Subject: Parcel drone for our first delivery trials

Hello,

We are a start-up that will carry parcels to villages with poor road links. We need a six-rotor parcel delivery drone, and the first ones must soon be with our trial crews. We expect to take ten a year. It is a middle-priced product: cost matters, but an aircraft that crews can keep flying matters more.

It carries our cardboard mailing box, up to 4 kg in all. The box is 428 mm long (432 over the lid's end flaps), 286 wide and 132 high. At one end a tongue on the lid can stand out another 15 mm. The drone lands, leaves the box on the ground with nobody there, and flies off. The box may fall 60 mm at most. One person loads it with the aircraft switched off, and a loss of power must never release it.

With 4 kg on board we need 5 minutes in the air and full thrust of at least 1.4 times the loaded weight. Without the parcel it should weigh under 5 kg. It must stand on a 1.4 m wide pad, propellers included, and under a 450 mm shelf. Crews travel by airliner, so no single battery may exceed 100 Wh.

It flies a preset route by day in dry weather, from grass and gravel, and reports its position. A safety pilot must be able to take over, and to see which way it faces. In the field, crews change batteries without tools, and a damaged rotor with whatever carries it using hand keys and no soldering.

Our builder is a general prototype shop with machining, sheet metal, printing, cutting and electronics benches. It has outside moulders, casters, platers and board makers, and buys from the usual industrial and model-aircraft catalogues.

Regards,
Head of Operations

# The design

**1. Weight and load cases**

I first budget 3.7 kg without the parcel. The pieces add up to 4.15 kg and their leads to 0.18 kg, so I work with 4.33 kg. With the parcel that is 8.33 kg, or 82 N. I assume two rough cases: a level landing at 3 g, which puts 245 N on four legs (61 N each), and a bounce that throws the parcel up with 40 N.

**2. Rotors that blow past the box**

The motors stand 450 mm from the centre. A reach of 380 mm would still leave 50 mm between 330 mm propellers, but their discs would start at 380 - 165 = 215 mm, over the box's end flaps at 216 mm. At 450 mm they start at 285 mm, neighbouring tips are 120 mm apart, and the span is 1,230 mm. That fits the pad, so the arms need no folding joints.

Hovering takes 82 / 6 = 13.7 N a rotor. I choose 13 x 6.5 inch beech propellers, for which I estimate 22 N at 7,200 rpm. They sit directly on 450 rpm/V motors: 22.2 V gives 9,990 rpm unloaded, so no reducer is needed. Hovering asks 0.31 N m against 0.35 N m continuous and 0.5 N m for a minute. Two ball bearings in each motor carry the shaft.

**3. Arms that a crew can change**

Each arm is a 25 x 23 mm carbon tube in split clamps 48 and 103 mm from the centre; the front and rear arms have a third at 140 mm. Full thrust bends it with 22 N x 347 mm = 7.6 N m. The section modulus is 435 mm³, so the stress is 18 MPa.

A 2 mm pin in the hub enters a notch in the tube, and another in the motor plate enters a hole. They set the arm's length and keep the motor upright without measuring. A three-pole plug in the hub's window beside each arm frees the motor. The hub clamps are aluminium; those at the tips are glass-filled nylon, at half the weight.

**4. Two packs instead of one**

Hovering with 4 kg draws about 1,350 W. One 7 Ah pack would hold 155 Wh and break the airline limit. Two 3.5 Ah packs in parallel hold 77.7 Wh each. At full thrust each gives 72 A, under its 80 A fuse and 90 A plug. They lie flat beneath the hub, outside the rails, each in two hook-and-loop straps.

**5. Hub and boards**

Two plates hold the clamps between them, 4 mm thick below and 1.5 mm above. They and the other flat plates are phenolic laminate: half as heavy as aluminium of the same thickness, and an insulator among open boards. Carbon laminate would be much stiffer, but dearer and conductive. It is the upgrade if tests show too much flex.

One 156 mm board carries all six motor controllers. Six bought controllers would save its development, but need twelve more supply joints and a distribution board. Flight control stands above it on rubber dampers, and navigation on top.

**6. A cradle that unscrews**

Two 3 mm arches with legs straddle the box, with 302 mm between the legs for its 286 mm. Yokes join the arches to two tube rails under the hub, and four M5 screws release the whole cradle once its leads are unplugged. The arches end 0.5 mm below the hub, so the rails alone place them.

The rails hang from cross strips of the lower plate. At full thrust, parcel and cradle pull about 19 N on each rail end. The lever to the arm's clamp is 22.5 mm and the strip is 46 x 4 mm, which gives 3.5 MPa.

Landing decides the thickness. At 3 g on four legs, strips of 2 mm would see only about 19 MPa, since the parcel's load goes straight into the legs. But the full weight on one side's two legs would already give about 68 MPa, in a laminate good for roughly 100. At 3 g that makes 204 MPa, and they would break. With 4 mm it is 204 / 2² = 51 MPa, for 83 g more. The 8 mm screws still have 4 mm of thread in the clamps, as much as the motors' screws have.

**7. Hooks that the parcel cannot open**

A swinging hook on a shaft 160 mm from the middle is the simple choice. But two such hooks, with 10 N each at 23.5 mm, turn the shaft with 0.47 N m all the time, and an unpowered servo has no brake.

So each of four acetal hooks slides level on two posts behind its leg. The weight goes into the posts, and a spring of 15 mm x 0.15 N/mm = 2.2 N keeps the hook shut. Its toe lies 13 mm under the box. The underside is a ramp, so the box pushes the hooks aside on its way up and they snap back beneath it, with no power.

Guides stand 2 mm off each side of the box. Two tabs 2 mm above the lid hold it down. Fingers across the lower corners of its ends stop it sliding out, outside the lid's tongue.

**8. Letting go**

One servo on each side turns a shaft with two cranks. With friction of 0.3 above and below each hook, the cranks need about 2 x (10 x 0.6 + 4.9) N x 27 mm = 0.59 N m. The servo gives 0.7 N m, and 2 N m at its peak. At 42 degrees the toes stand 2.6 mm behind the guides and the fingers have swung clear. The box then falls 44 mm.

The cranks only push, so loading never turns a servo. The left latch is the right one turned half round, which saves mirrored parts.

**9. Leads and radios**

- Motor leads run inside the arms.
- The battery plugs are the isolator. A separate switch arms the motor drivers and lights a red lamp.
- Cradle leads drop through the hub and plug into the flight board's edges; only the servo regulator's supply comes from the power board.
- The GPS and compass sit 217 mm out on one arm, away from the battery leads.
- A telemetry radio and a control receiver sit on the arches.
- White sleeves on two arms mark the nose.

**10. Making ten a year**

No piece justifies a mould.

- Laminate plates: drilled and routed in one set-up, inside corners at least 1.6 mm in radius.
- Hooks: routed from acetal sheet. Bushes: turned from acetal.
- Levers and cranks: milled aluminium. Plugs, bosses and collars: turned. Blocks and spring posts: sawn and drilled in jigs.
- Fingers: laser-cut and bent aluminium.
- Latch shafts: drawn tube, with all pin holes drilled in one jig that sets the angles.
- GPS cover: printed in nylon powder.
- Battery pads and sleeves: laser-cut.
- Circuit boards, latch springs and link rods: etched, coiled and threaded to drawing.
- Bought: tubes, clamps, motors, propellers, servos, packs, radios, connectors and screws.

**11. Assembly and service**

1. Fit pins, clamps and upper plate to the lower plate, with the screws loose.
2. Build each arm aside, push it in until its notch meets the pin, and tighten.
3. Fit the GPS, rails, boards and trays.
4. Build the cradle aside, lift it onto the rail ends, and fit four bosses and M5 screws.
5. Strap in the packs, check the motors' direction, then fit the propellers.

To change an arm, pull its plug and slacken its clamps. The inner screws are reached with a short key under the power board. If the arm carries the GPS, that and its plate must be moved to the new one.

**12. Check against the brief**

- 4 kg box: fits as drawn, with 286 mm between guides 290 mm apart, 432 between fingers 438 apart, and 132 under tabs 134 above the hooks. Cardboard bulges when full, so packed boxes must be measured; strength to be tested.
- Fall of 60 mm: met on flat ground, 44 mm.
- Left with nobody there: to be tested. As the aircraft climbs away, its guides pass the box with 2 mm on each side, and the servos must hold the hooks open until they are above it.
- Held without power: met, since the weight cannot move the hooks.
- Loaded by one person: to be tested. I estimate a 20 N push, and more on dry hooks. The box enters from below, so the aircraft must stand on raised supports or be lowered over a box on a block. Empty it weighs only 42 N, so the loader must steady it. I choose the block: it leaves both hands for the aircraft, but the loader then lifts 82 N off it, or 87 N once a parachute is aboard. It is cut from rigid foam, 200 mm wide, 300 mm long and 60 mm high. The hooks have snapped shut and the tabs touch the lid at 44 + 2 = 46 mm, which leaves 14 mm for uneven ground, and the block passes between the hooks with 30 mm on each side.
- 5 minutes: to be tested; 80% of 155 Wh / 1,350 W = 5.5 minutes. With 0.52 kg more for the parachute and hook switches below, hovering takes about 1,350 W x (8.85 / 8.33)^1.5 = 1,478 W, which leaves 5.0 minutes and no margin. Each motor then gives 0.31 x 8.85 / 8.33 = 0.33 N m of its continuous 0.35, so power and motor heat must be measured at that weight before the parachute is bought.
- Thrust of 1.4: to be tested; 6 x 22 / 82 = 1.6, and 6 x 22 / 87 = 1.5 at 8.85 kg.
- Under 5 kg: met as drawn, 4.33 kg; another 0.52 kg makes 4.85 kg, which must be weighed.
- 1.4 m and 450 mm: met as drawn, 1,230 and 382 mm; the parachute must stay under the shelf too.
- 100 Wh: met, 77.7 Wh.
- Field changes: met for batteries, whose straps and plugs open by hand, but both packs must go in equally charged, or one drives a heavy current into the other; to be tested for arms, whose inner screws lie under the power board.
- Route, position and takeover: hardware fitted; firmware still to be written and tested.
- Heading visible: to be tested at distance.
- Dry weather: met, but the open boards must not see rain.
- Grass and gravel: not shown. The feet are 3 mm edges that can sink in, and the hooks hang 19 mm above the ground. Try them on soft turf with 4 kg, and widen the feet if the hooks touch. A hollow under the box may be 16 mm deep before the fall exceeds 60 mm.
- Cost: not costed; the parts list must be priced for ten a year before release.
- First aircraft soon: not shown; the boards, firmware, parachute and hook switches still need dates.

Weak spots:

- At 3 g on one side's two legs the cross strips see 51 MPa, or 55 MPa at 8.85 kg, about half of what the laminate bears. The 3 g are my assumption, so a tilted landing must be tested.
- Beside the servo window a leg keeps only 15.7 + 3.7 mm of its 40 mm width. Landing with forward speed must be tested.
- With one rotor dead and its opposite idled, four give 88 N against 82 N, so a safe descent after a failure is missed. A parachute thrown by a spring, since crews can't take an explosive charge on an airliner, must be added, with its own battery and a trigger that first stops the rotors, and the route kept clear of people where it is too low to open. Its canopy, its lowest opening height and a seat clear of the propellers are still to be worked out. With the hook switches it may add 0.52 kg at most, to keep the 5 minutes; the four rotors then face 87 N.
- Nothing reports that a hook has shut, so the loader must look, and a guard against taking off with a half-held parcel is missed. A switch on each hook must block the motors' start while any is open, unless the servos hold it so. Still to be worked out are a place where only a shut hook works it, clear of the crank, and the way of its leads up the leg.

**13. Before it carries a box to a village**

The model that follows has neither the parachute nor the hook switches yet, and both hold up its release. The loading block, which isn't drawn yet either, goes with each aircraft as a separate piece, and nobody loads alone without it.

design.py (build123d, millimetres) builds the pieces and their assembly, and ends with product, the parts list, where each made piece names the folder of its shop programs. Its other words: bodies: what moves as one, the first standing still; joins: how the copies of a body hold; joints: a tree, each at 0 in the pose drawn; after: joints that move first; loose: taken away before the rest moves; stops: copies that meet at the end of a range; loops: pins that close a linkage; followers: pushed along until they touch; springs: their two ends; cables: drawn only; order: each copy with the way it comes from, and how far; show: about six seconds of the product at work; in_place: wound, tied or threaded where it sits; carries: the load of its use; yearly: how many are made in a year; spec: the ratings, loads, sizes and flows of such a product; aside: pushed off its place meanwhile; drives: what moves each axis; tools: tool points with their payload; balances: it walks, flies, swims or balances. Part 1 of 3:

FILE: design.py
"""Six-rotor parcel carrier: six carbon arms on a plate hub, an open board stack, and a cradle with two servo latches."""

import math

from build123d import *


M3_CLEAR, M25_CLEAR, M3_SINK = 3.2, 2.7, 6.8
CORNER = 1.6  # least inside radius of routed and milled outlines
LEAD_IN = 0.4  # chamfer of bores and shaft ends

# Arms. It flies toward +y, between the two white sleeves.
ARM_Z = 289  # arm axes above the ground
REACH = 450  # hub axis to motor axis
ARMS = [30 + 60 * k for k in range(6)]
TUBE_D, TUBE_BORE = 25, 23
ARM_FROM, ARM_TO = 40, 475
KEY_L, KEY_ROOM, ROOT_KEY, TIP_KEY = 10, 2.1, 43, 14  # a pin in the hub and one in the motor plate set each arm's length and stand its motor upright
SLEEVE_ARMS, SLEEVE_FROM, SLEEVE_L, SLEEVE_T, SLEEVE_WRAP = (0, 2), 192, 200, 0.15, 357
TIE_ARM, TIE_AT = 4, (153, 249, 385)

# Split tube clamp, a bought part: a thin band between two bolt pillars
CLAMP_W, CLAMP_H, CLAMP_T = 37, 15.5, 5  # height from the tube's axis
CLAMP_GAP = 1  # stays open, so that the bolts squeeze the tube
CLAMP_BAND, CLAMP_PILLAR, CLAMP_BOLTS = 2, 6, 31
INNER_CLAMP, OUTER_CLAMP, CRADLE_CLAMP = 48, 103, 140  # from the hub axis
TIP_CLAMP = 19  # to each side of the motor axis

PLATE_T, PANEL_T = 2, 1.5  # plates that are bent by their load, and light panels
LOWER_T = 4  # lower hub plate, whose cross pieces must bear a landing on two legs
HUB_R, HUB_CORNER, HUB_RIM, HUB_SPOKE, HUB_HOLE = 110, 23, 8, 22, 44
HUB_SLOT_FROM, HUB_SLOT_TO, HUB_SLOT_W = 56, 95, 32
DECK_W, DECK_FROM = 126, 106  # cross pieces of the lower plate, which carry the cradle
LOWER_Z, UPPER_Z = ARM_Z - CLAMP_H - LOWER_T, ARM_Z + CLAMP_H  # undersides

# Motor: 2820 outrunner, 12 teeth, 14 poles, 450 rpm/V; heights from its foot
MOUNT_L, MOUNT_W, MOUNT_HOLE = 46, 39, 10
MOTOR_Z = CLAMP_H + PLATE_T  # foot above the arm's axis
MOTOR_D, MOTOR_H, FOOT_D, FOOT_T = 36, 43, 35, 5
RING_FROM, RING_TO, RING_T, CONE_FROM, BELL_TOP_D, BELL_SPOKE = 5.6, 34, 1.6, 37, 22, 4
MOTOR_HOLES = [(s * d / 2 * math.cos(math.radians(a)), s * d / 2 * math.sin(math.radians(a))) for d, a in ((19, 45), (25, 135)) for s in (1, -1)]  # 19 x 25 motor foot
STATOR_D, STATOR_FROM, STATOR_H, TEETH, POLES, AIR_GAP = 28, 10, 20, 12, 14, 0.3
POST_D, POST_H, MOTOR_SHAFT = 13, 31, 5  # bearing tube and shaft
BEARING_D, BEARING_W, BEARING_AT = 11, 5, (1.5, 26)  # 685ZZ
CIRCLIP_Z, CIRCLIP_T, CIRCLIP_GROOVE = 0.8, 0.7, 4

# Propeller, 13 x 6.5 inch, on its adapter
ADAPTER_D, ADAPTER_T, ADAPTER_PCD, ADAPTER_SINK, ADAPTER_SINK_D, PILOT_L, PILOT_DEPTH = 22, 5, 15, 2.8, 4.8, 2, 2.8
PILOT_D = MOTOR_SHAFT + 0.02  # the shaft comes with the motor, so the play is in the bore
STUD_D, STUD_L, STUD_THREAD = 6, 27.5, 13  # M6
WASHER_D, WASHER_T, WASHER_TOP, WASHER_RIM = 20, 2.5, 14, 1
PROP_T, PROP_BORE = 14, 6.1
BLADE = [  # radius; trailing and leading edge across; the flat face's height at each of them; their thicknesses; crown
    (0, -13, 13, -0.6, -0.6, 15.2, 15.2, 0),
    (5, -12.4, 12.5, -0.6, -0.6, 15.2, 15.2, 0),
    (10, -11, 11.4, -0.5, -0.3, 14.8, 14.8, 0),
    (17, -9.2, 10.6, -0.2, 3, 10.2, 10.2, 1.6),
    (25, -8.8, 11.5, 0.3, 7, 4.6, 5.2, 3.4),
    (35, -10, 13.1, 0.5, 10.2, 1.8, 2.6, 3.8),
    (48, -11.9, 14.7, 0.6, 11.5, 0.7, 1.7, 3.3),
    (70, -13.5, 15.5, 1.4, 11.7, 0.4, 1.3, 2.8),
    (98, -11.7, 14.6, 3.6, 10.6, 0.4, 1.1, 2.2),
    (124, -8.8, 12.5, 5.2, 9.6, 0.4, 0.9, 1.7),
    (145, -6.6, 10, 6.2, 9.1, 0.4, 0.8, 1.2),
    (157, -5.4, 7.8, 6.7, 8.8, 0.4, 0.7, 0.9),
    (165, -4.5, 5.5, 7, 8.5, 0.4, 0.6, 0.7),
]
CROWN = [(0, 0), (0.25, 0.52), (0.5, 0.9), (0.7, 1), (0.88, 0.72), (1, 0)]  # the back of the blade, from trailing to leading edge
BLADE_ANGLES = (121, 114, 70, 166, 125, 25)

# Board stack
STACK = 45  # hole square
STACK_HOLES = [(x * STACK / 2, y * STACK / 2) for x, y in ((1, 1), (-1, 1), (-1, -1), (1, -1))]
SPACER_L, DAMPER_L, STANDOFF_L = 35, 15, 12
POWER_R, POWER_CORNER, POWER_T = 78, 17, 1.6
SMALL_BOARD, SMALL_T = 56, 1.6
POWER_Z = UPPER_Z + PANEL_T + SPACER_L
FLIGHT_Z = POWER_Z + POWER_T + DAMPER_L
NAV_Z = FLIGHT_Z + SMALL_T + STANDOFF_L
PHASE_R, PHASE_PITCH = 71, 8  # the three lead holes of each motor controller
PHASE_HOLE, BATTERY_HOLE = 1.75, 4.4  # for 1 and 6 mm2 of wire
BATTERY_PADS = {"plus": (18, 5), "minus": (6, 18)}  # and mirrored in x
GPS_PLUG = (14, -8)
BUS_PLUG, NAV_PLUG = (9, -20), (9, -21)  # on the flight board; their mates below and above are mirrored in x
FAR_PLUGS, SIDE_PLUGS = {"right servo": 12, "regulator": 0, "left servo": -12}, {"radio": 8, "receiver": -3}  # along the flight board's far and right edge, mouths outward
PEG_D, PEG_Y = 3, 23.4  # hole for the peg of the regulator's Micro-Fit 3.0 socket
PHASE_PLUG_R, PHASE_PLUG_L, PHASE_POLES, BULLET_D, BULLET_L = 68, 13, 4.3, 3.5, 6  # each motor is unplugged in the hub's window beside its arm

# GPS on its pyramid
GPS_ARM, GPS_AT, GPS_CLAMP = 5, 217, 32
GPS_L, GPS_W, GPS_H, GPS_TOP, GPS_WALL = 96, 102, 12, 56, 1
GPS_BOARD, PATCH, PATCH_T = 54, 25, 4

# Batteries, 6S 3500 mAh each, strapped under two trays
PACK_X, PACK_W, PACK_L, PACK_H = 80, 46, 250, 22
TRAY_L, TRAY_POST, TRAY_STUD, PAD_T = 148, 10, 8, 6
STRAP_Y, STRAP_W, STRAP_T = 20, 20, 1.2
TRAY_Z = LOWER_Z - TRAY_POST - PANEL_T
PACK_Z = TRAY_Z - PAD_T - PACK_H
XT90_W, XT90_H, XT90_L, XT90_PITCH = 21, 10, 20, 11  # each half
XT90_X, XT90_Y = 58, 122  # where the halves mate, on the hub's far cross piece
TIE_W, TIE_T, TIE_HEAD = 2.5, 1, (4.7, 5, 3.6)

# Rails under the hub
RAIL_X, RAIL_Z = 41, LOWER_Z - CLAMP_H
PLUG_FLANGE, PLUG_L, PLUG_D, PLUG_CUP, PLUG_WEB, PLUG_HOLE, PLUG_HOLES_R = 2, 10, 22.9, 20, 7.5, 5.5, 6.8
BOSS_D, BOSS_H, BOSS_ROUND, BOSS_SINK, BOSS_SINK_D, M5_CLEAR = 24, 9, 4, 3, 10, 5.3
BOSS_CUP, BOSS_CUP_D = 3, 19

# Cradle: two arches with their legs, in heights above the ground
ARCH_Y, ARCH_T = 149, 3  # inner faces
ARCH_TOP = LOWER_Z - 0.5  # clear of the hub, so that the rails alone place the cradle
LEG_IN, LEG_OUT, ARCH_UNDER = 151, 191, 190
SHOULDER_Z, SHOULDER_R, SHOULDER_TURN = 182, 35, 86
NOTCH_W = 32
ARCH_TIES, ARCH_TIE_DEPTH = ((1, 63), (-1, 40)), 5  # side, and the angle at which the hollow flank faces there
YOKE_W, YOKE_FROM, YOKE_GAP_W, YOKE_GAP_H, YOKE_HOLES = 116, 222, 54, 26, [(s * x, z) for x, z in ((14, 256), (RAIL_X, 229)) for s in (1, -1)]
RAIL_L = 2 * (ARCH_Y - ARCH_T - PLUG_FLANGE)
BLOCK_L, BLOCK_T, BLOCK_WIDE, BLOCK_NARROW = 26, 8, 18, 8  # corner block and its two hole pitches
SIDE_X, SIDE_FROM, SIDE_TO, SIDE_NOTCH = 175, 64, 120, 8
BLOCK_X, BLOCK_Z = SIDE_X - BLOCK_T / 2, SIDE_TO - BLOCK_L / 2
TAB_W, TAB_L, TAB_T, TAB_R, TAB_SLOT_W, TAB_SLOT_L, TAB_BAR, TAB_BACK = 48, 44, 3, 20, 26, 15, 13, 10
TAB_BLOCK_H, TAB_THREAD, TAB_BLOCK_HOLE = 19, 8, 11
TAB_PLAY = 2  # the parcel is lifted so much further, for the hooks to snap under it

# Parcel
BOX_W, BOX_L, BOX_H, BOX_Z, BOX_WALL, BOX_FLAP = 286, 428, 132, 44, 2, 98
DROP = 175  # until it is clear of the latches: it falls to the ground, and the aircraft climbs away
TUCK_W, TUCK_L, TUCK_ANGLE = 216, 31, 27  # the near flap's tongue stands out
TAB_Z = BOX_Z + BOX_H + TAB_PLAY
TAB_SCREW_Z = TAB_Z + TAB_T + TAB_BLOCK_H - BLOCK_T / 2

# Latch, given for the right side; the left one is the same, turned half round so that its servo is in the far arch
SERVO_X, SERVO_Z = 177, 164  # output axis
SERVO_L, SERVO_W, SERVO_AXIS, SERVO_UP, SERVO_DOWN = 40.4, 20, 10.1, 10, 26.7  # standard servo case
SERVO_EARS, SERVO_EAR_T, SERVO_HOLES, SERVO_COLLAR = 54.5, 2.5, (49.5, 10), 1.6  # the ear holes take M3 through the servo's own eyelets
SERVO_MID = SERVO_L / 2 - SERVO_AXIS
SPLINE_D, SPLINE_ROOT, SPLINE_TEETH, SPLINE_H, SPLINE_Z = 5.9, 5.4, 25, 3.8, 11.9  # 25T servo spline
SERVO_Y = -ARCH_Y + SERVO_EAR_T
ARM_T, TIP_D, HUB_D = 4, 6, 14  # horn, lever, finger and crank
HORN_L, HORN_ANGLE, HORN_HUB, HORN_PITCH = 38, 5, 12, 5
LEVER_L, LEVER_ANGLE, LEVER_HUB = 43, 13, 8.5
FINGER_L, FINGER_ANGLE, FINGER_Y = 44, 214, 219
FINGER_BEND, FINGER_SPLAY, FINGER_R = 17, 22, 5  # bent outward, so that they centre a parcel that comes up to 13 off
FRONT_Y = SERVO_Y - SPLINE_Z - ARM_T  # front faces of horn and lever
BALL_D, BALL_OUT, BALL_L, SOCKET_L, SOCKET_THREAD, ROD_D, ROD_IN, ROD_THREAD = 4.8, 4, 6.2, 15, 8, 2, 6, 10
SHAFT_X, SHAFT_Z, SHAFT_BORE, SHAFT_D, SHAFT_WALL, SHAFT_L = 160, 79, 8.1, 7.94, 0.7, 450  # 5/16 inch drawn tube, which comes up to 8.02
PIN_D, PIN_L = 2, 14
PIN_Y = ARCH_Y + ARCH_T + 4.5  # of lever and collar
BUSH_SEAT, BUSH_D, BUSH_BORE, BUSH_L, BUSH_FLANGE_D, BUSH_FLANGE = 10, 10.09, 8.3, 5, 14, 1.2  # pressing closes the bore to 8.2; lever and collar trap the flange
CRANK_L, CRANK_ANGLE, CRANK_Y, CRANK_PIN_ANGLE = 27, 271.5, 145.5, 175  # draws a hook back
TAIL_L, TAIL_ANGLE = 18, 79  # the crank's tail, which stops on the corner block
SERVO_RANGE = (-2, 42)  # from the stop; the hooks have let go at 36

# Hook: a sprung slide behind each leg. It moves level, so that the parcel's weight can't open it
HOOK_T, HOOK_TOE, HOOK_LAND, HOOK_UNDER, HOOK_TRAVEL = 5, 130, 1, 19, 19
RAMP, NOSE = 14, 47  # the ramp is an arc, so far from upright at its toe and at its nose: a parcel that is pushed up drives the hook aside
LUG_X, LUG_W, LUG_TOP = 164, 8, 62
POST_W, SLOT_W, FRONT_POST, REAR_POST, REAR_POST_L = 6, 6.2, (157, 37), (182, 26), 8
SPRING_D, SPRING_WIRE, SPRING_COILS, SPRING_FREE, SPRING_L = 5.5, 0.45, 22, 47, 32  # 0.15 N/mm
GUIDE_X, GUIDE_TOP, GUIDE_W, GUIDE_RIM = 145, 58, 7, 6  # its edge centres the parcel, 2 clear of each side

# Radios
RADIO_X, RADIO_Z, RADIO_L, RADIO_H, RADIO_T, RADIO_HOLES, RADIO_SINK, RADIO_PORT = 88.5, 205.5, 55, 29, 16, (46, 19), 2, 8
AERIAL_D, AERIAL_OUT, AERIAL_UP, AERIAL_L, AERIAL_DROOP = 8, 32, 8, 66, 15
RECEIVER_X, RECEIVER_Z, RECEIVER = 119, 204, (34, 20, 11)
REGULATOR_X, REGULATOR_Z, REGULATOR = 76, 202, (30, 16, 9)
PORT_Z, PORT_D, GROMMET_WALL, GROMMET_LIP = 211.5, 12, 1, 2  # their leads pass the far arch here
CLIP_X, CLIP_HIGH, CLIP_L, CLIP_ROOM = 142, 200, 10, 5  # holds each servo's lead

UP, DOWN = (Align.CENTER, Align.CENTER, Align.MIN), (Align.CENTER, Align.CENTER, Align.MAX)


def polar(r, angle):
    return r * math.cos(math.radians(angle)), r * math.sin(math.radians(angle))


def turned(x, y, angle):
    c, s = polar(1, angle)
    return x * c - y * s, x * s + y * c


TRAY_HOLES = [(x - PACK_X, s * y) for x, y in (turned(OUTER_CLAMP, b * CLAMP_BOLTS / 2, ARMS[0]) for b in (1, -1)) for s in (1, -1)]
SHOULDER_END = Vector(LEG_OUT - SHOULDER_R, SHOULDER_Z) + Vector(polar(SHOULDER_R, SHOULDER_TURN))
FLANK = Vector(DECK_W / 2, ARCH_TOP) - SHOULDER_END
FLANK_R = FLANK.length ** 2 / (2 * FLANK.dot(Vector(polar(1, SHOULDER_TURN))))
HORN_TIP = Vector(SERVO_X, SERVO_Z) + Vector(polar(HORN_L, HORN_ANGLE))
LEVER_TIP = Vector(SHAFT_X, SHAFT_Z) + Vector(polar(LEVER_L, LEVER_ANGLE))
LINK = LEVER_TIP - HORN_TIP
LINK_ANGLE = math.degrees(math.atan2(LINK.Y, LINK.X))
ROD_L = round(LINK.length - 2 * (SOCKET_L - ROD_IN))
HOOK_Y, SPRING_X = ARCH_Y - POST_W / 2, REAR_POST[0] - REAR_POST_L / 2
PLUG_TIE_X = XT90_X - XT90_L / 2
SHAFT_PINS = [(FINGER_Y + ARM_T / 2, FINGER_ANGLE - 90), (PIN_Y, LEVER_ANGLE + 90), (CRANK_Y, CRANK_PIN_ANGLE)]  # from the middle, both ways


# ---------------------------------------------------------------- airframe

def tube(length):
    with BuildPart() as part:
        with BuildSketch(Plane.YZ):
            Circle(TUBE_D / 2)
            Circle(TUBE_BORE / 2, mode=Mode.SUBTRACT)
        extrude(amount=length)
    return part.part


def make_arm_tube():
    with BuildPart() as arm_tube:
        add(tube(ARM_TO - ARM_FROM))
        with BuildSketch():
            SlotCenterPoint((0, 0), (ROOT_KEY - ARM_FROM, 0), KEY_ROOM)
        extrude(amount=-TUBE_D, mode=Mode.SUBTRACT)
        with Locations((REACH - TIP_KEY - ARM_FROM, 0)):
            Cylinder(KEY_ROOM / 2, TUBE_D, align=UP, mode=Mode.SUBTRACT)
    return arm_tube.part


def make_rail():
    return tube(RAIL_L)


def make_sleeve():
    with BuildPart() as sleeve:
        with BuildSketch():
            with Locations((0, -TUBE_D / 2)):
                Rectangle(SLEEVE_L, SLEEVE_T, align=(Align.MIN, Align.MAX))
        revolve(axis=Axis.X, revolution_arc=SLEEVE_WRAP)
    return sleeve.part


def make_clamp_half(hole=M3_CLEAR):
    """Its seat takes a 25 mm tube."""
    with BuildPart() as clamp:
        with BuildSketch() as outline:
            Circle(TUBE_D / 2 + CLAMP_BAND)
            with GridLocations(CLAMP_W - CLAMP_PILLAR, 0, 2, 1):
                Rectangle(CLAMP_PILLAR, 2 * CLAMP_H)
            Circle(TUBE_D / 2, mode=Mode.SUBTRACT)
            split(bisect_by=Plane.XZ.offset(-CLAMP_GAP / 2), keep=Keep.BOTTOM)
            fillet(outline.vertices().group_by(Axis.Y)[1], CORNER)
        extrude(amount=CLAMP_T)
        with BuildSketch(Plane.XZ):
            with Locations((-CLAMP_BOLTS / 2, CLAMP_T / 2), (CLAMP_BOLTS / 2, CLAMP_T / 2)):
                Circle(hole / 2)
        extrude(amount=-CLAMP_H, mode=Mode.SUBTRACT)
    return clamp.part


def make_clamp_foot():
    """The other half, tapped M3 through."""
    return make_clamp_half(3)


def hub_plate(lower):
    rim = HUB_R * math.cos(math.pi / 6) + HUB_CORNER * math.sin(math.pi / 6) - HUB_RIM
    apex = 2 * HUB_SPOKE
    half = (rim - apex) * math.tan(math.pi / 6)
    with BuildSketch() as window:
        Polygon((apex, 0), (rim, -half), (rim, half), align=None)
        fillet(window.vertices(), 5)
    with BuildPart() as plate:
        with BuildSketch() as outline:
            Polygon(*[turned(HUB_R, s * HUB_CORNER, a) for a in ARMS for s in (-1, 1)], align=None)
            if lower:
                with GridLocations(0, DECK_FROM + ARCH_Y + ARCH_T, 1, 2):
                    Rectangle(DECK_W, ARCH_Y + ARCH_T - DECK_FROM)
            fillet(outline.vertices(), 3)
            Circle(HUB_HOLE / 2, mode=Mode.SUBTRACT)
            with PolarLocations(0, 6):
                add(window.sketch, mode=Mode.SUBTRACT)
            with PolarLocations((HUB_SLOT_FROM + HUB_SLOT_TO) / 2, 6, ARMS[0]):
                RectangleRounded(HUB_SLOT_TO - HUB_SLOT_FROM, HUB_SLOT_W, 6, mode=Mode.SUBTRACT)
        extrude(amount=LOWER_T if lower else PANEL_T)
        holes = [turned(r, s * CLAMP_BOLTS / 2, a) for a in ARMS for r in (INNER_CLAMP, OUTER_CLAMP) for s in (-1, 1)]
        deck = [(x + s * CLAMP_BOLTS / 2, e * CRADLE_CLAMP) for x in (-RAIL_X, 0, RAIL_X) for s in (-1, 1) for e in (-1, 1)]
        for_ties = [(s * PLUG_TIE_X, XT90_Y + e * (XT90_W + TIE_T) / 2) for s in (-1, 1) for e in (-1, 1)]
        with Locations(*holes, *(deck + for_ties if lower else STACK_HOLES)):
            Hole(M3_CLEAR / 2)
        if lower:
            with PolarLocations(ROOT_KEY, len(ARMS), ARMS[0]):
                Hole(PIN_D / 2)
    return plate.part


def make_lower_hub_plate():
    return hub_plate(True)


def make_upper_hub_plate():
    return hub_plate(False)


def make_motor_plate():
    with BuildPart() as plate:
        with BuildSketch():
            RectangleRounded(MOUNT_L, MOUNT_W, 4)
            Circle(MOUNT_HOLE / 2, mode=Mode.SUBTRACT)
        extrude(amount=PLATE_T)
        with GridLocations(2 * TIP_CLAMP, CLAMP_BOLTS, 2, 2):
            Hole(M3_CLEAR / 2)
        with Locations(*MOTOR_HOLES):
            Hole(M3_CLEAR / 2)
        with Locations((-TIP_KEY, 0)):
            Hole(PIN_D / 2)
    return plate.part


def make_cable_tie():
    r = TUBE_D / 2
    with BuildPart() as tie:
        with BuildSketch(Plane.YZ):
            Circle(r + TIE_T)
            Circle(r, mode=Mode.SUBTRACT)
        extrude(amount=TIE_W / 2, both=True)
        with Locations((0, 0, r + TIE_T / 2)):
            Box(*TIE_HEAD, align=UP)
    return tie.part


def square_tie(width, height):
    """Round a bundle of that size, whose top is at z = 0."""
    with BuildPart() as tie:
        with BuildSketch(Plane.YZ):
            with Locations((0, -height / 2)):
                RectangleRounded(width + 2 * TIE_T, height + 2 * TIE_T, TIE_T)
                Rectangle(width, height, mode=Mode.SUBTRACT)
        extrude(amount=TIE_W / 2, both=True)
        with Locations((0, 0, TIE_T / 2)):
            Box(*TIE_HEAD, align=UP)
    return tie.part


# ---------------------------------------------------------------- motor, a bought unit

def make_motor_base():
    with BuildPart() as base:
        Cylinder(FOOT_D / 2, FOOT_T, align=UP)
        chamfer(base.edges().group_by(Axis.Z)[0], 1.5)
        Cylinder(POST_D / 2, POST_H, align=UP)
        Hole(BEARING_D / 2 - 0.8)
        Cylinder(BEARING_D / 2, BEARING_AT[0] + BEARING_W, align=UP, mode=Mode.SUBTRACT)
        with Locations((0, 0, BEARING_AT[1])):
            Cylinder(BEARING_D / 2, BEARING_W, align=UP, mode=Mode.SUBTRACT)
        with Locations(*MOTOR_HOLES):
            Hole(1.5)
        with PolarLocations(12, 3, 90, 270):
            Hole(3)  # cooling air
        with Locations((FOOT_D / 2, 0, 1)):
            Box(18, 10, FOOT_T, align=UP, mode=Mode.SUBTRACT)  # way out for the leads
    return base.part


def stator_sketch():
    with BuildSketch() as stack:
        Circle(STATOR_D / 2)
        Circle(STATOR_D / 2 - 1, mode=Mode.SUBTRACT)
        with PolarLocations(STATOR_D / 2, TEETH, 180 / TEETH):
            Rectangle(4, 1.6, mode=Mode.SUBTRACT)
        with PolarLocations(10.2, TEETH):
            Rectangle(6.4, 2.2)
        Circle(8)
        Circle(POST_D / 2, mode=Mode.SUBTRACT)
    return stack.sketch


def make_motor_stator():
    with BuildPart() as stator:
        with BuildSketch(Plane.XY.offset(STATOR_FROM)):
            add(stator_sketch())
        extrude(amount=STATOR_H)
    return stator.part


def make_motor_winding():
    turn = 3  # end turns
    with BuildPart() as winding:
        with BuildSketch(Plane.XY.offset(STATOR_FROM - turn)):
            Circle(STATOR_D / 2 - 1.2)
            Circle(8.2, mode=Mode.SUBTRACT)
        extrude(amount=STATOR_H + 2 * turn)
        with Locations((0, 0, STATOR_FROM - turn + 1)):
            with PolarLocations(10.5, TEETH, 180 / TEETH):
                Box(7, 0.6, STATOR_H + 2 * turn, align=UP, mode=Mode.SUBTRACT)  # between the coils
        with BuildSketch(Plane.XY.offset(STATOR_FROM)):
            add(stator_sketch())
        extrude(amount=STATOR_H, mode=Mode.SUBTRACT)
        with Locations((10.5, 0, 1.5)):
            Box(2, 9, STATOR_FROM - turn - 1, align=UP)  # the three phase ends
    return winding.part


def make_motor_flux_ring():
    with BuildPart() as ring:
        with BuildSketch(Plane.XY.offset(RING_FROM)):
            Circle(MOTOR_D / 2)
            Circle(MOTOR_D / 2 - RING_T, mode=Mode.SUBTRACT)
        extrude(amount=RING_TO - RING_FROM)
        chamfer(ring.edges().filter_by(GeomType.CIRCLE).group_by(SortBy.RADIUS)[-1], 0.3)
    return ring.part


def make_motor_magnets():
    """Fourteen arc magnets on their bed of adhesive."""
    r = MOTOR_D / 2 - RING_T
    with BuildPart() as magnets:
        with BuildSketch(Plane.XY.offset(STATOR_FROM)):
            Circle(r)
            Circle(STATOR_D / 2 + AIR_GAP, mode=Mode.SUBTRACT)
            with PolarLocations(r - 2.3, POLES):
                Rectangle(4, 1.4, mode=Mode.SUBTRACT)
        extrude(amount=STATOR_H)
    return magnets.part


def make_motor_bell():
    r = MOTOR_D / 2
    with BuildPart() as bell:
        with BuildSketch(Plane.XZ):
            Polygon((MOTOR_SHAFT / 2, POST_H), (3.4, POST_H), (3.4, POST_H + 1), (6, POST_H + 3), (10, CONE_FROM), (10, MOTOR_H - 3), (r - RING_T - 0.8, CONE_FROM - 0.8), (r - RING_T - 0.8, RING_TO - 2),
                    (r - RING_T, RING_TO - 2), (r - RING_T, RING_TO), (r, RING_TO), (r, CONE_FROM), (r - 3, MOTOR_H - 2), (BELL_TOP_D / 2, MOTOR_H), (MOTOR_SHAFT / 2, MOTOR_H), align=None)
        revolve(axis=Axis.Z)
        with BuildSketch(Plane.XY.offset(CONE_FROM - 1)) as windows:  # for cooling air, between six spokes
            Circle(r + 2)
            Circle(BELL_TOP_D / 2 + 0.4, mode=Mode.SUBTRACT)
            with PolarLocations(r, 6):
                Rectangle(r, BELL_SPOKE, mode=Mode.SUBTRACT)
            fillet(windows.vertices(), 1.5)
        extrude(amount=MOTOR_H, mode=Mode.SUBTRACT)
        with Locations((0, 0, MOTOR_H)):
            with PolarLocations(ADAPTER_PCD / 2, 3):
                Hole(1.25, 5)
    return bell.part


def make_motor_shaft():
    with BuildPart() as shaft:
        with Locations((0, 0, -0.5)):
            Cylinder(MOTOR_SHAFT / 2, MOTOR_H + PILOT_L + 0.5, align=UP)
        chamfer(shaft.edges().filter_by(GeomType.CIRCLE), 0.3)
        with BuildSketch(Plane.XY.offset(CIRCLIP_Z)):
            Circle(MOTOR_SHAFT)
            Circle(CIRCLIP_GROOVE / 2, mode=Mode.SUBTRACT)
        extrude(amount=CIRCLIP_T, mode=Mode.SUBTRACT)
    return shaft.part


def ring(outside, bore, height):
    with BuildPart() as part:
        Cylinder(outside / 2, height, align=UP)
        Hole(bore / 2)
    return part.part


def make_motor_clip():
    with BuildPart() as clip:
        add(ring(6.8, CIRCLIP_GROOVE, CIRCLIP_T))
        with Locations((3, 0)):
            Box(4, 2, 2, mode=Mode.SUBTRACT)
    return clip.part


def make_bearing_inner():
    return ring(6.9, MOTOR_SHAFT, BEARING_W)


def make_bearing_outer():
    return ring(BEARING_D, 7, BEARING_W)


POLES_AT = [polar(PHASE_POLES, 90 - 120 * n) for n in (-1, 0, 1)]


def mt60(mode):
    """Half of an MT60 pair, mating at x = 0; the flattened top corner keys it."""
    with BuildPart() as half:
        with BuildSketch(Plane.YZ):
            Polygon(*POLES_AT[::-1], align=None)
            offset(amount=BULLET_D)
            split(bisect_by=Plane.XZ.offset(-PHASE_POLES - BULLET_D + 0.8))
        extrude(amount=PHASE_PLUG_L * (-1 if mode == Mode.ADD else 1))
        with BuildSketch(Plane.YZ):
            with Locations(*POLES_AT):
                Circle(BULLET_D / 2)
        extrude(amount=BULLET_L, mode=mode)
    return half.part


def make_phase_plug():
    return mt60(Mode.ADD)


def make_phase_socket():
    """On the controller's short leads."""
    return mt60(Mode.SUBTRACT)


# ---------------------------------------------------------------- propeller

def make_prop_adapter():
    with BuildPart() as adapter:
        Cylinder(ADAPTER_D / 2, ADAPTER_T, align=UP)
        chamfer(adapter.edges().filter_by(GeomType.CIRCLE), 0.3)
        Cylinder(STUD_D / 2, ADAPTER_T + STUD_L, align=UP)
        chamfer(adapter.edges().group_by(Axis.Z)[-1], 0.7)
        Cylinder(PILOT_D / 2, PILOT_DEPTH, align=UP, mode=Mode.SUBTRACT)  # pilot on the motor's shaft
        with Locations((0, 0, ADAPTER_T)):
            with PolarLocations(ADAPTER_PCD / 2, 3):
                CounterBoreHole(M25_CLEAR / 2, ADAPTER_SINK_D / 2, ADAPTER_SINK, ADAPTER_T)
    return adapter.part


def make_prop_washer():
    with BuildPart() as washer:
        with BuildSketch(Plane.XZ):
            Polygon((PROP_BORE / 2, 0), (WASHER_D / 2, 0), (WASHER_D / 2, WASHER_RIM), (WASHER_TOP / 2, WASHER_T), (PROP_BORE / 2, WASHER_T), align=None)
        revolve(axis=Axis.Z)
    return washer.part


def make_ccw_propeller():
    """One loft from tip to tip: a flat face, a round nose, a cambered back and a thin trailing edge."""
    with BuildPart() as prop:
        for side, rows in ((-1, BLADE[:0:-1]), (1, BLADE)):
            for r, trailing, leading, low, high, edge, nose, crown in rows:
                front = leading - min(0.45 * nose, 0.8)
                back = [(side * (trailing + u * (front - trailing)), low + edge + u * (high + nose - low - edge) + f * crown) for u, f in CROWN]
                heel, chin = (side * trailing, low), (side * front, high)
                with BuildSketch(Plane.YZ.offset(side * r)):
                    with BuildLine():
                        Polyline(back[0], heel, chin)
                        ThreePointArc(chin, (side * leading, high + nose / 2), back[-1])
                        Spline(*back[::-1])
                    make_face()
        loft()
        Box(3 * BLADE[-1][0], 3 * PROP_T, PROP_T, align=UP, mode=Mode.INTERSECT)  # the two seats
        Hole(PROP_BORE / 2)
    return prop.part


def make_cw_propeller():
    with BuildPart() as prop:
        add(make_ccw_propeller())
        mirror(about=Plane.XZ, mode=Mode.REPLACE)
    return prop.part


# ---------------------------------------------------------------- boards and GPS

POWER_OUTLINE = [turned(POWER_R, s * POWER_CORNER, a) for a in ARMS for s in (-1, 1)]


def make_power_board():
    with BuildPart() as board:
        with BuildSketch():
            Polygon(*POWER_OUTLINE, align=None)
        extrude(amount=POWER_T)
        with Locations(*STACK_HOLES):
            Hole(M3_CLEAR / 2)
        with PolarLocations(PHASE_R, len(ARMS)):
            with GridLocations(0, PHASE_PITCH, 1, 3):
                Hole(PHASE_HOLE / 2)
        with Locations(*[(s * x, y) for x, y in BATTERY_PADS.values() for s in (1, -1)]):
            Hole(BATTERY_HOLE / 2)
    return board.part


def small_board(size):
    with BuildPart() as board:
        with BuildSketch():
            RectangleRounded(size, size, 4)
        extrude(amount=SMALL_T)
        with Locations(*STACK_HOLES):
            Hole(M3_CLEAR / 2)
    return board.part


def make_flight_board():
    with BuildPart() as board:
        add(small_board(SMALL_BOARD))
        with Locations((FAR_PLUGS["regulator"], PEG_Y)):
            Hole(PEG_D / 2)
    return board.part


def make_navigation_board():
    return small_board(SMALL_BOARD)


def make_gps_board():
    return small_board(GPS_BOARD)


def make_gps_patch():
    with BuildPart() as patch:
        with BuildSketch():
            RectangleRounded(PATCH, PATCH, 3)
        extrude(amount=PATCH_T)
        chamfer(patch.edges().group_by(Axis.Z)[-1], 0.5)
        with Locations((1.5, 0, PATCH_T)):
            Cylinder(1.2, 0.6, align=UP)  # feed pin
    return patch.part


def make_gps_plate():
    with BuildPart() as plate:
        with BuildSketch():
            RectangleRounded(GPS_L, GPS_W, 3)
            RectangleRounded(50, 30, 4, mode=Mode.SUBTRACT)  # windows under the cover
            with GridLocations(0, 73, 1, 2):
                RectangleRounded(GPS_L - 12, 17, 4, mode=Mode.SUBTRACT)
        extrude(amount=PANEL_T)
        with GridLocations(2 * GPS_CLAMP, CLAMP_BOLTS, 2, 2):
            Hole(M3_CLEAR / 2)
        with Locations(*STACK_HOLES):
            Hole(M3_CLEAR / 2)
    return plate.part


def make_gps_cover():
    inset = GPS_WALL * (GPS_L - GPS_TOP) / (2 * GPS_H)
    with BuildPart() as cover:
        with BuildSketch():
            RectangleRounded(GPS_L, GPS_W, 3)
        extrude(amount=GPS_WALL)
        with BuildSketch(Plane.XY.offset(GPS_WALL)):
            RectangleRounded(GPS_L, GPS_W, 3)
        with BuildSketch(Plane.XY.offset(GPS_H)):
            RectangleRounded(GPS_TOP, GPS_TOP, 3)
        loft()
        with BuildSketch():
            Rectangle(GPS_L - 2 * GPS_WALL, GPS_W - 2 * GPS_WALL)
        with BuildSketch(Plane.XY.offset(GPS_H - GPS_WALL)):
            Rectangle(GPS_TOP - inset, GPS_TOP - inset)
        loft(mode=Mode.SUBTRACT)
        with Locations(*STACK_HOLES):
            Cylinder(3.5, GPS_H, align=UP)
            Hole(M3_CLEAR / 2 + 0.1)
    return cover.part


def make_spacer():
    return ring(6, 3, SPACER_L)


def male_female(body, stud=6):
    with BuildPart() as part:
        add(body)
        Cylinder(1.5, stud, align=DOWN)
        with Locations((0, 0, body.bounding_box().max.Z)):
            Hole(1.5, 6)
    return part.part


def make_damper():
    with BuildPart() as rubber:
        Cylinder(4, DAMPER_L, align=UP)
    return male_female(rubber.part)


def make_standoff(length=STANDOFF_L, stud=6):
    with BuildPart() as hexagon:
        with BuildSketch():
            RegularPolygon(2.75, 6, major_radius=False)
        extrude(amount=length)
    return male_female(hexagon.part, stud)


# ---------------------------------------------------------------- batteries

def make_battery_tray():
    with BuildPart() as tray:
        with BuildSketch():
            RectangleRounded(PACK_W, TRAY_L, 4)
            SlotOverall(110, 23, rotation=90, mode=Mode.SUBTRACT)
        extrude(amount=PANEL_T)
        with Locations(*TRAY_HOLES):
            Hole(M3_CLEAR / 2)
    return tray.part


def make_battery_pad():
    with BuildPart() as pad:
        with BuildSketch():
            RectangleRounded(PACK_W, TRAY_L, 4)
            with Locations(*TRAY_HOLES):
                Circle(3.3, mode=Mode.SUBTRACT)  # room for the screw heads
        extrude(amount=PAD_T)
    return pad.part


def make_tray_post():
    return make_standoff(TRAY_POST, TRAY_STUD)


def make_battery():
    with BuildPart() as pack:
        Box(PACK_W, PACK_L, PACK_H, align=UP)
        fillet(pack.edges(), 2.5)
    return pack.part


def make_battery_strap():
    height = PACK_H + PAD_T + PANEL_T
    with BuildPart() as strap:
        with BuildSketch(Plane.XZ):
            with Locations((0, height / 2)):
                RectangleRounded(PACK_W + 2 * STRAP_T, height + 2 * STRAP_T, STRAP_T)
                Rectangle(PACK_W, height, mode=Mode.SUBTRACT)
        extrude(amount=STRAP_W / 2, both=True)
    return strap.part


def xt90(mode):
    """Half of an XT90 pair, mating at y = 0; the two cut corners key it."""
    with BuildPart() as half:
        with Locations((0, XT90_L / 2 * (1 if mode == Mode.ADD else -1))):
            Box(XT90_W, XT90_L, XT90_H, align=UP)
        chamfer(half.edges().filter_by(Axis.Y).group_by(Axis.X)[-1], 2.5)
        with Locations((-XT90_PITCH / 2, -4, XT90_H / 2), (XT90_PITCH / 2, -4, XT90_H / 2)):
            Cylinder(3.2, 8, rotation=(90, 0, 0), mode=mode)
    return half.part


def make_battery_socket():
    """On the pack's lead, so that no live pin stands free."""
    return xt90(Mode.SUBTRACT)


def make_battery_plug():
    return xt90(Mode.ADD)


def make_plug_tie():
    return square_tie(XT90_W, XT90_H + LOWER_T)


# ---------------------------------------------------------------- cradle

def make_rail_plug():
    """Glued into the 23 mm bore of a rail; tapped M5."""
    with BuildPart() as plug:
        Cylinder(TUBE_D / 2, PLUG_FLANGE, align=UP)
        Cylinder(PLUG_D / 2, PLUG_FLANGE + PLUG_L, align=UP)
        chamfer(plug.edges().group_by(Axis.Z)[-1], 0.5)
        with Locations((0, 0, PLUG_FLANGE + PLUG_L)):
            CounterBoreHole(2.5, PLUG_CUP / 2, PLUG_FLANGE + PLUG_L - PLUG_WEB)
        with PolarLocations(PLUG_HOLES_R, 6):
            Hole(PLUG_HOLE / 2)
    return plug.part


def make_rail_boss():
    with BuildPart() as boss:
        Cylinder(BOSS_D / 2, BOSS_H, align=UP)
        fillet(boss.edges().group_by(Axis.Z)[-1], BOSS_ROUND)
        with Locations((0, 0, BOSS_H)):
            CounterBoreHole(M5_CLEAR / 2, BOSS_SINK_D / 2, BOSS_SINK)
        Cylinder(BOSS_CUP_D / 2, BOSS_CUP, align=UP, mode=Mode.SUBTRACT)
    return boss.part


def make_yoke():
    with BuildPart() as yoke:
        with BuildSketch() as outline:
            with Locations((0, YOKE_FROM)):
                Rectangle(YOKE_W, ARCH_TOP - YOKE_FROM, align=(Align.CENTER, Align.MIN))
                Rectangle(YOKE_GAP_W, 2 * YOKE_GAP_H, mode=Mode.SUBTRACT)
            fillet(outline.vertices(), 5)
        extrude(amount=ARCH_T)
        with Locations((-RAIL_X, RAIL_Z), (RAIL_X, RAIL_Z)):
            Hole(M5_CLEAR / 2)
        with Locations(*YOKE_HOLES):
            Hole(M3_CLEAR / 2)
    return yoke.part


def on_flank(side, angle, depth=0):
    at = SHOULDER_END + Vector(polar(FLANK_R, SHOULDER_TURN)) - Vector(polar(FLANK_R + depth, angle))
    return side * at.X, at.Y


def make_arch_tie():
    return square_tie(ARCH_T, ARCH_TIE_DEPTH)


def arch(near):
    foot = (LEG_OUT - LEG_IN) / 2
    with BuildPart() as plate:
        with BuildSketch() as outline:
            with BuildLine():
                FilletPolyline((0, ARCH_UNDER), (LEG_IN, ARCH_UNDER), (LEG_IN, foot), radius=5)
                ThreePointArc((LEG_IN, foot), (LEG_IN + foot, 0), (LEG_OUT, foot))
                Line((LEG_OUT, foot), (LEG_OUT, SHOULDER_Z))
                shoulder = JernArc((LEG_OUT, SHOULDER_Z), (0, 1), SHOULDER_R, SHOULDER_TURN)
                TangentArc(shoulder @ 1, (DECK_W / 2, ARCH_TOP), tangent=shoulder % 1)
                Polyline((DECK_W / 2, ARCH_TOP), (0, ARCH_TOP), (0, ARCH_UNDER))
            make_face()
            with Locations((RAIL_X, LOWER_Z)):
                SlotCenterToCenter(2 * (LOWER_Z - RAIL_Z), NOTCH_W, rotation=90, mode=Mode.SUBTRACT)
            with Locations((SHAFT_X, SHAFT_Z)):
                Circle(BUSH_SEAT / 2, mode=Mode.SUBTRACT)
            with Locations(FRONT_POST, REAR_POST, (BLOCK_X, BLOCK_Z - BLOCK_WIDE / 2), (BLOCK_X, BLOCK_Z + BLOCK_WIDE / 2), (BLOCK_WIDE / 2, TAB_SCREW_Z)):
                Circle(M3_CLEAR / 2, mode=Mode.SUBTRACT)
            mirror(about=Plane.YZ)
            with Locations((SERVO_X, SERVO_Z - SERVO_MID)):
                RectangleRounded(SERVO_W + 0.6, SERVO_L + 0.6, CORNER, mode=Mode.SUBTRACT)
                with GridLocations(*SERVO_HOLES[::-1], 2, 2):
                    Circle(M3_CLEAR / 2, mode=Mode.SUBTRACT)
        extrude(amount=ARCH_T)
        with Locations(*YOKE_HOLES):
            Hole(M3_CLEAR / 2)
        if near:
            with Locations((RADIO_X, RADIO_Z)):
                Hole(RADIO_PORT / 2)
                with GridLocations(*RADIO_HOLES, 2, 2):
                    Hole(M25_CLEAR / 2)
            with Locations(*[on_flank(*tie, ARCH_TIE_DEPTH + TIE_T / 2) for tie in ARCH_TIES]):
                Hole(M3_CLEAR / 2)
        else:
            with Locations((0, PORT_Z)):
                Hole(PORT_D / 2)
    return plate.part


def make_near_arch():
    return arch(True)


def make_far_arch():
    return arch(False)


def make_side_plate():
    with BuildPart() as plate:
        with BuildSketch() as outline:
            with Locations((0, (SIDE_FROM + SIDE_TO) / 2)):
                Rectangle(2 * ARCH_Y, SIDE_TO - SIDE_FROM)
            with Locations((-ARCH_Y, SIDE_FROM), (ARCH_Y, SIDE_FROM)):
                RectangleRounded(2 * SIDE_NOTCH, 2 * SIDE_NOTCH, 3, mode=Mode.SUBTRACT)  # the cranks swing here
            fillet(outline.vertices().group_by(Axis.Y)[0], 3)
        extrude(amount=PANEL_T)
        with Locations((0, BLOCK_Z)):
            with GridLocations(2 * ARCH_Y - BLOCK_T, BLOCK_NARROW, 2, 2):
                Hole(M3_CLEAR / 2)
    return plate.part


def make_corner_block():
    """Tapped M3 both ways."""
    with BuildPart() as block:
        Box(BLOCK_L, BLOCK_T, BLOCK_T, align=UP)
        with GridLocations(BLOCK_WIDE, 0, 2, 1):
            Hole(1.5)
        with BuildSketch(Plane.XZ):
            with Locations((-BLOCK_NARROW / 2, BLOCK_T / 2), (BLOCK_NARROW / 2, BLOCK_T / 2)):
                Circle(1.5)
        extrude(amount=BLOCK_T, both=True, mode=Mode.SUBTRACT)
    return block.part


def make_tab_block():
    """Tapped M3 through for the arch, and from below for the tab."""
    with BuildPart() as block:
        Box(BLOCK_L, TAB_BLOCK_H, BLOCK_T, align=(Align.CENTER, Align.MIN, Align.MIN))
        with Locations((0, TAB_BLOCK_H - BLOCK_T / 2)):
            with GridLocations(BLOCK_WIDE, 0, 2, 1):
                Hole(1.5)
        with Locations((0, TAB_BLOCK_H / 2)):
            Hole(TAB_BLOCK_HOLE / 2)
        for d, depth in ((3, TAB_THREAD), (2.5, TAB_THREAD + 2)):
            with BuildSketch(Plane.XZ):
                with Locations((-BLOCK_WIDE / 2, BLOCK_T / 2), (BLOCK_WIDE / 2, BLOCK_T / 2)):
                    Circle(d / 2)
            extrude(amount=-depth, mode=Mode.SUBTRACT)
    return block.part


def make_lid_tab():
    """Keeps the parcel down on its hooks. Countersunk for ISO 10642 M3."""
    with BuildPart() as tab:
        with BuildSketch() as outline:
            Rectangle(TAB_W, TAB_L, align=(Align.CENTER, Align.MIN))
            fillet(outline.vertices().group_by(Axis.Y)[-1], TAB_R)
        extrude(amount=TAB_T)
        with BuildSketch() as slot:
            with Locations((0, TAB_BAR)):
                Rectangle(TAB_SLOT_W, TAB_SLOT_L, align=(Align.CENTER, Align.MIN))
            fillet(slot.vertices().group_by(Axis.Y)[-1], 9)
            fillet(slot.vertices().group_by(Axis.Y)[0], CORNER)
        extrude(amount=TAB_T, mode=Mode.SUBTRACT)
        with Locations((0, TAB_BACK - BLOCK_T / 2, TAB_T)):
            with GridLocations(BLOCK_WIDE, 0, 2, 1):
                CounterSinkHole(M3_CLEAR / 2, M3_SINK / 2, counter_sink_angle=90)
    return tab.part


def make_parcel():
    with BuildPart() as box:
        Box(BOX_W, BOX_L, BOX_H, align=UP)
        with Locations((0, 0, BOX_H)):
            Box(BOX_W, BOX_L + 2 * BOX_WALL, BOX_FLAP, align=DOWN)  # the lid's end flaps
        fillet(box.edges().filter_by(Axis.X).group_by(Axis.Z)[-1], BOX_WALL)
        with BuildSketch(Plane((0, -BOX_L / 2 - BOX_WALL, BOX_H - BOX_FLAP), x_dir=(1, 0, 0), z_dir=(0, *polar(1, -TUCK_ANGLE)))):
            Polygon((-BOX_W / 2, 0), (BOX_W / 2, 0), (TUCK_W / 2, TUCK_L), (-TUCK_W / 2, TUCK_L), align=None)
        extrude(amount=BOX_WALL)
        with Locations((0, 0, BOX_WALL)):
            Box(BOX_W - 2 * BOX_WALL, BOX_L - 2 * BOX_WALL, BOX_H - 2 * BOX_WALL, align=UP, mode=Mode.SUBTRACT)
    return box.part


# ---------------------------------------------------------------- latch

SPLINE = [polar((SPLINE_ROOT if k % 2 else SPLINE_D) / 2, k * 180 / SPLINE_TEETH) for k in range(2 * SPLINE_TEETH)]


def make_servo_case():
    with BuildPart() as case:
        with BuildSketch(Plane.XY.offset(-SERVO_DOWN)):
            with Locations((-SERVO_MID, 0)):
                RectangleRounded(SERVO_L, SERVO_W, 1.5)
        extrude(amount=SERVO_UP + SERVO_DOWN)
        with BuildSketch():
            with Locations((-SERVO_MID, 0)):
                RectangleRounded(SERVO_EARS, SERVO_W - 1, 1.5)
                with GridLocations(*SERVO_HOLES, 2, 2):
                    Circle(M3_CLEAR / 2, mode=Mode.SUBTRACT)
        extrude(amount=SERVO_EAR_T)
        with Locations((0, 0, SERVO_UP)):
            Cylinder(6.5, SERVO_COLLAR, align=UP)
            with Locations((-9, 0)):
                Cylinder(5, SERVO_COLLAR, align=UP)
            with Locations((-23, 0)):
                Box(10, 16, 0.3, align=DOWN, mode=Mode.SUBTRACT)  # label recess
        with Locations((0, 0, SERVO_UP + SERVO_COLLAR)):
            Hole(3.85, 4)
    return case.part


def make_servo_output():
    with BuildPart() as output:
        with Locations((0, 0, SPLINE_Z)):
            Cylinder(3.75, SPLINE_Z - SERVO_UP - SERVO_COLLAR + 4, align=DOWN)
        with BuildSketch(Plane.XY.offset(SPLINE_Z)):
            Polygon(*SPLINE, align=None)
        extrude(amount=SPLINE_H)
        with Locations((0, 0, SPLINE_Z + SPLINE_H)):
            Hole(1.5, 6.5)
    return output.part


def tapered_arm(hub, length):
    """A hub and a tip, joined by their common tangents."""
    a = math.degrees(math.acos((hub - TIP_D) / 2 / length))
    (x0, y0), (x1, y1) = polar(hub / 2, a), polar(TIP_D / 2, a)
    with BuildSketch() as outline:
        with BuildLine():
            ThreePointArc((x0, y0), (-hub / 2, 0), (x0, -y0))
            Line((x0, -y0), (length + x1, -y1))
            ThreePointArc((length + x1, -y1), (length + TIP_D / 2, 0), (length + x1, y1))
            Line((length + x1, y1), (x0, y0))
        make_face()
    return outline.sketch


def cross_hole(z, angle=90):
    return Location(Plane((0, 0, z), z_dir=(*polar(1, angle), 0)))


HORN_HOLES = [HORN_L - n * HORN_PITCH for n in range(3)]


def make_horn():
    """Its bore is the 25T servo spline; the holes are tapped M2."""
    with BuildPart() as horn:
        with BuildSketch():
            add(tapered_arm(HORN_HUB, HORN_L))
            Polygon(*SPLINE, align=None, mode=Mode.SUBTRACT)
        extrude(amount=ARM_T)
        with Locations(*[(x, 0) for x in HORN_HOLES]):
            Hole(ROD_D / 2)
        with BuildSketch(Plane.XY.offset(ARM_T)):
            SlotCenterPoint((HORN_HUB + 4, 0), (HORN_HUB - 3, 0), 3.5)  # flute
        extrude(amount=-1, mode=Mode.SUBTRACT)
    return horn.part


def shaft_bore(d, length):
    """A bore on the z axis, with a lead-in at each end."""
    r = d / 2
    with BuildSketch(Plane.XZ) as section:
        Polygon((0, 0), (r + LEAD_IN, 0), (r, LEAD_IN), (r, length - LEAD_IN), (r + LEAD_IN, length), (0, length), align=None)
    return section.sketch


LEVER_PIN = -FRONT_Y - PIN_Y  # behind its front face


def make_lever():
    with BuildPart() as lever:
        extrude(tapered_arm(HUB_D, LEVER_L), ARM_T)
        Cylinder(HUB_D / 2, LEVER_HUB, align=UP)
        revolve(shaft_bore(SHAFT_BORE, LEVER_HUB), Axis.Z, mode=Mode.SUBTRACT)
        with Locations((LEVER_L, 0)):
            Hole(ROD_D / 2)
        with Locations(cross_hole(LEVER_PIN)):
            Cylinder(PIN_D / 2, 2 * HUB_D, mode=Mode.SUBTRACT)
    return lever.part


FINGER_KNEE = Axis((FINGER_BEND, 0, ARM_T + FINGER_R), (0, -1, 0))
FINGER_TIP = Plane(Pos(FINGER_KNEE.position) * Rot(0, -FINGER_SPLAY, 0) * Pos(-FINGER_KNEE.position))


def finger_part(keep):
    """The outline on one side of the bend."""
    with BuildSketch() as outline:
        add(tapered_arm(HUB_D, FINGER_L))
        split(bisect_by=Plane.YZ.offset(FINGER_BEND), keep=keep)
    return outline.sketch


def make_finger():
    """Lies across the parcel's end, so that it can't slide out lengthwise."""
    with BuildPart() as finger:
        extrude(finger_part(Keep.BOTTOM), ARM_T)
        revolve(finger.faces().sort_by(Axis.X)[-1], FINGER_KNEE, FINGER_SPLAY)
        with BuildSketch(FINGER_TIP):
            add(finger_part(Keep.TOP))
            with Locations((FINGER_L, 0)):
                Circle(ROD_D / 2, mode=Mode.SUBTRACT)
        extrude(amount=ARM_T)
        revolve(shaft_bore(SHAFT_BORE, ARM_T), Axis.Z, mode=Mode.SUBTRACT)
        with Locations(cross_hole(ARM_T / 2)):
            Cylinder(PIN_D / 2, 2 * HUB_D, mode=Mode.SUBTRACT)
    return finger.part


def make_crank():
    """Its arm only pushes the hook's lug, so that a parcel can be snapped in without turning the servo."""
    with BuildPart() as crank:
        with BuildSketch() as outline:
            Circle(HUB_D / 2)
            for length, angle in ((CRANK_L, CRANK_ANGLE), (TAIL_L, TAIL_ANGLE)):
                SlotCenterPoint(polar(length / 2, angle), polar(length, angle), TIP_D)
            fillet([v for v in outline.vertices() if abs(math.hypot(v.X, v.Y) - HUB_D / 2) < 0.01 and abs(v.Y) > 1], 3.2)
        extrude(amount=ARM_T)
        revolve(shaft_bore(SHAFT_BORE, ARM_T), Axis.Z, mode=Mode.SUBTRACT)
        with Locations(cross_hole(ARM_T / 2, CRANK_PIN_ANGLE)):
            Cylinder(PIN_D / 2, 2 * HUB_D, mode=Mode.SUBTRACT)
    return crank.part

def make_hook():
    """Its toe lies under the parcel. The ends of the upper slot are its stops; the lower one holds its spring."""
    toe = (HOOK_TOE, BOX_Z - HOOK_LAND)
    nose = (LEG_IN + 1, toe[1] - (LEG_IN + 1 - HOOK_TOE) / math.tan(math.radians((RAMP + NOSE) / 2)))
    heel, seat, end = (nose[0] + HOOK_UNDER - nose[1], HOOK_UNDER), SPRING_X - SPRING_L, REAR_POST[0] + REAR_POST_L / 2 + CORNER
    with BuildPart() as hook:
        with BuildSketch() as outline:
            with BuildLine():
                TangentArc(toe, nose, tangent=polar(1, RAMP - 90))
                Polyline(nose, heel, (LEG_OUT, HOOK_UNDER), (LEG_OUT, BOX_Z), (LUG_X + LUG_W, BOX_Z), (LUG_X + LUG_W, LUG_TOP), (LUG_X, LUG_TOP), (LUG_X, BOX_Z), (HOOK_TOE, BOX_Z), toe)
            make_face()
            fillet([v for v in outline.vertices() if v.X > HOOK_TOE + 1], CORNER)
            SlotCenterPoint((FRONT_POST[0] - HOOK_TRAVEL / 2, FRONT_POST[1]), (FRONT_POST[0] - (SLOT_W - POST_W) / 2, FRONT_POST[1]), SLOT_W, mode=Mode.SUBTRACT)
            with Locations(((seat + end) / 2, REAR_POST[1])):
                RectangleRounded(end - seat, SLOT_W, CORNER, mode=Mode.SUBTRACT)
            with Locations((seat + CORNER, REAR_POST[1])):
                SlotCenterToCenter(SLOT_W, 2 * CORNER, rotation=90, mode=Mode.SUBTRACT)  # reliefs, for a flat seat
        extrude(amount=HOOK_T)
    return hook.part


def make_hook_guide():
    """Covers hook and spring; its edge leads the parcel in and keeps it central"""
    (x0, z0), (x1, z1) = FRONT_POST, REAR_POST
    with BuildPart() as guide:
        with BuildSketch() as outline:
            Polygon((GUIDE_X, GUIDE_TOP), (GUIDE_X, z0), (LEG_IN + 1, z1 - GUIDE_RIM), (x1 + GUIDE_RIM, z1 - GUIDE_RIM), (x1 + GUIDE_RIM, z1 + GUIDE_RIM),
                    (x0 + GUIDE_RIM / 2, z0 + GUIDE_RIM), (GUIDE_X + GUIDE_W, GUIDE_TOP), align=None)
            fillet(outline.vertices(), 3)
        extrude(amount=PLATE_T)
        with Locations(FRONT_POST, REAR_POST):
            Hole(M3_CLEAR / 2)
    return guide.part


def make_latch_shaft():
    with BuildPart() as shaft:
        Cylinder(SHAFT_D / 2, SHAFT_L)
        chamfer(shaft.edges().filter_by(GeomType.CIRCLE), LEAD_IN)
        Hole(SHAFT_D / 2 - SHAFT_WALL)
        with Locations(*[cross_hole(s * y, angle) for y, angle in SHAFT_PINS for s in (1, -1)]):
            Cylinder(PIN_D / 2, 2 * SHAFT_D, mode=Mode.SUBTRACT)
    return shaft.part


COLLAR_PIN = LEVER_HUB - LEVER_PIN


def make_collar():
    with BuildPart() as collar:
        Cylinder(HUB_D / 2, 2 * COLLAR_PIN, align=UP)
        revolve(shaft_bore(SHAFT_BORE, 2 * COLLAR_PIN), Axis.Z, mode=Mode.SUBTRACT)
        with Locations(cross_hole(COLLAR_PIN)):
            Cylinder(PIN_D / 2, 2 * HUB_D, mode=Mode.SUBTRACT)
    return collar.part


def make_pivot_bush():
    with BuildPart() as bush:
        Cylinder(BUSH_FLANGE_D / 2, BUSH_FLANGE, align=UP)
        Cylinder(BUSH_D / 2, BUSH_L, align=UP)
        chamfer(bush.edges().group_by(Axis.Z)[-1], 0.3)
        revolve(shaft_bore(BUSH_BORE, BUSH_L), Axis.Z, mode=Mode.SUBTRACT)
    return bush.part


def make_spring_post():
    """The hook's lower slot slides on it, and the spring sits on its end."""
    with BuildPart() as post:
        Box(REAR_POST_L, POST_W, POST_W, align=UP)
        Hole(M3_CLEAR / 2)
    return post.part


def make_hook_post():
    return ring(POST_W, M3_CLEAR, POST_W)


def make_latch_spring():
    return ring(SPRING_D, SPRING_D - 2 * SPRING_WIRE, SPRING_L)


def make_link_rod():
    """Threaded M2 at both ends."""
    with BuildPart() as rod:
        Cylinder(ROD_D / 2, ROD_L, align=UP)
    return rod.part


def make_link_ball():
    with BuildPart() as ball:
        Sphere(BALL_D / 2)
        with Locations((0, 0, -BALL_OUT)):
            Cone(2.4, 1.6, BALL_OUT - 1.6, align=UP)
            Box(BALL_D + 1, BALL_D + 1, BALL_L - 0.4, align=UP, mode=Mode.INTERSECT)
        Hole(ROD_D / 2 + 0.05)
    return ball.part


def make_link_socket():
    with BuildPart() as socket:
        Cylinder(3.8, 2.8)
        with BuildSketch(Plane.YZ.offset(3)):
            Circle(1.4)
        with BuildSketch(Plane.YZ.offset(6)):
            Circle(2.1)
        loft()
        with BuildSketch(Plane.YZ.offset(6)):
            Circle(2.1)
        extrude(amount=SOCKET_L - 6)
        Sphere(BALL_D / 2 + 0.04, mode=Mode.SUBTRACT)
        with BuildSketch(Plane.YZ.offset(SOCKET_L)):
            Circle(ROD_D / 2)
        extrude(amount=-SOCKET_THREAD, mode=Mode.SUBTRACT)
    return socket.part


# ---------------------------------------------------------------- radios

def make_radio_case():
    with BuildPart() as case:
        with BuildSketch():
            RectangleRounded(RADIO_L, RADIO_H, 3)
        extrude(amount=RADIO_T)
        chamfer(case.edges().group_by(Axis.Z)[-1], 1)
        with Locations((-7, 0, RADIO_T)):
            with GridLocations(0, 4, 1, 4):
                Box(20, 1.6, 0.8, align=DOWN, mode=Mode.SUBTRACT)  # cooling grooves
        with Locations((-15, RADIO_H / 2, RADIO_T / 2)):
            Box(17, 3, 4.5, mode=Mode.SUBTRACT)  # mouth of the spare socket
        with Locations((0, 0, RADIO_T)):
            with GridLocations(*RADIO_HOLES, 2, 2):
                CounterBoreHole(M25_CLEAR / 2, 2.6, RADIO_SINK)
    return case.part


def make_radio_aerial():
    """SMA barrel, knuckle and whip; the barrel runs along x."""
    with BuildPart() as aerial:
        with BuildSketch(Plane.YZ):
            RegularPolygon(AERIAL_D / 2, 6, major_radius=False)
        extrude(amount=9)
        with BuildSketch(Plane.YZ):
            Circle(AERIAL_D / 2 - 0.3)
        extrude(amount=AERIAL_OUT)
        with Locations((AERIAL_OUT, 0)):
            Sphere(AERIAL_D / 2 + 0.8)
            with Locations(Rot(AERIAL_DROOP, 0, 0)):
                Cone(AERIAL_D / 2, AERIAL_D / 2 - 0.6, AERIAL_L, align=UP)
        fillet(aerial.edges().filter_by(GeomType.CIRCLE).sort_by(Axis.Z)[-1], 2)
    return aerial.part
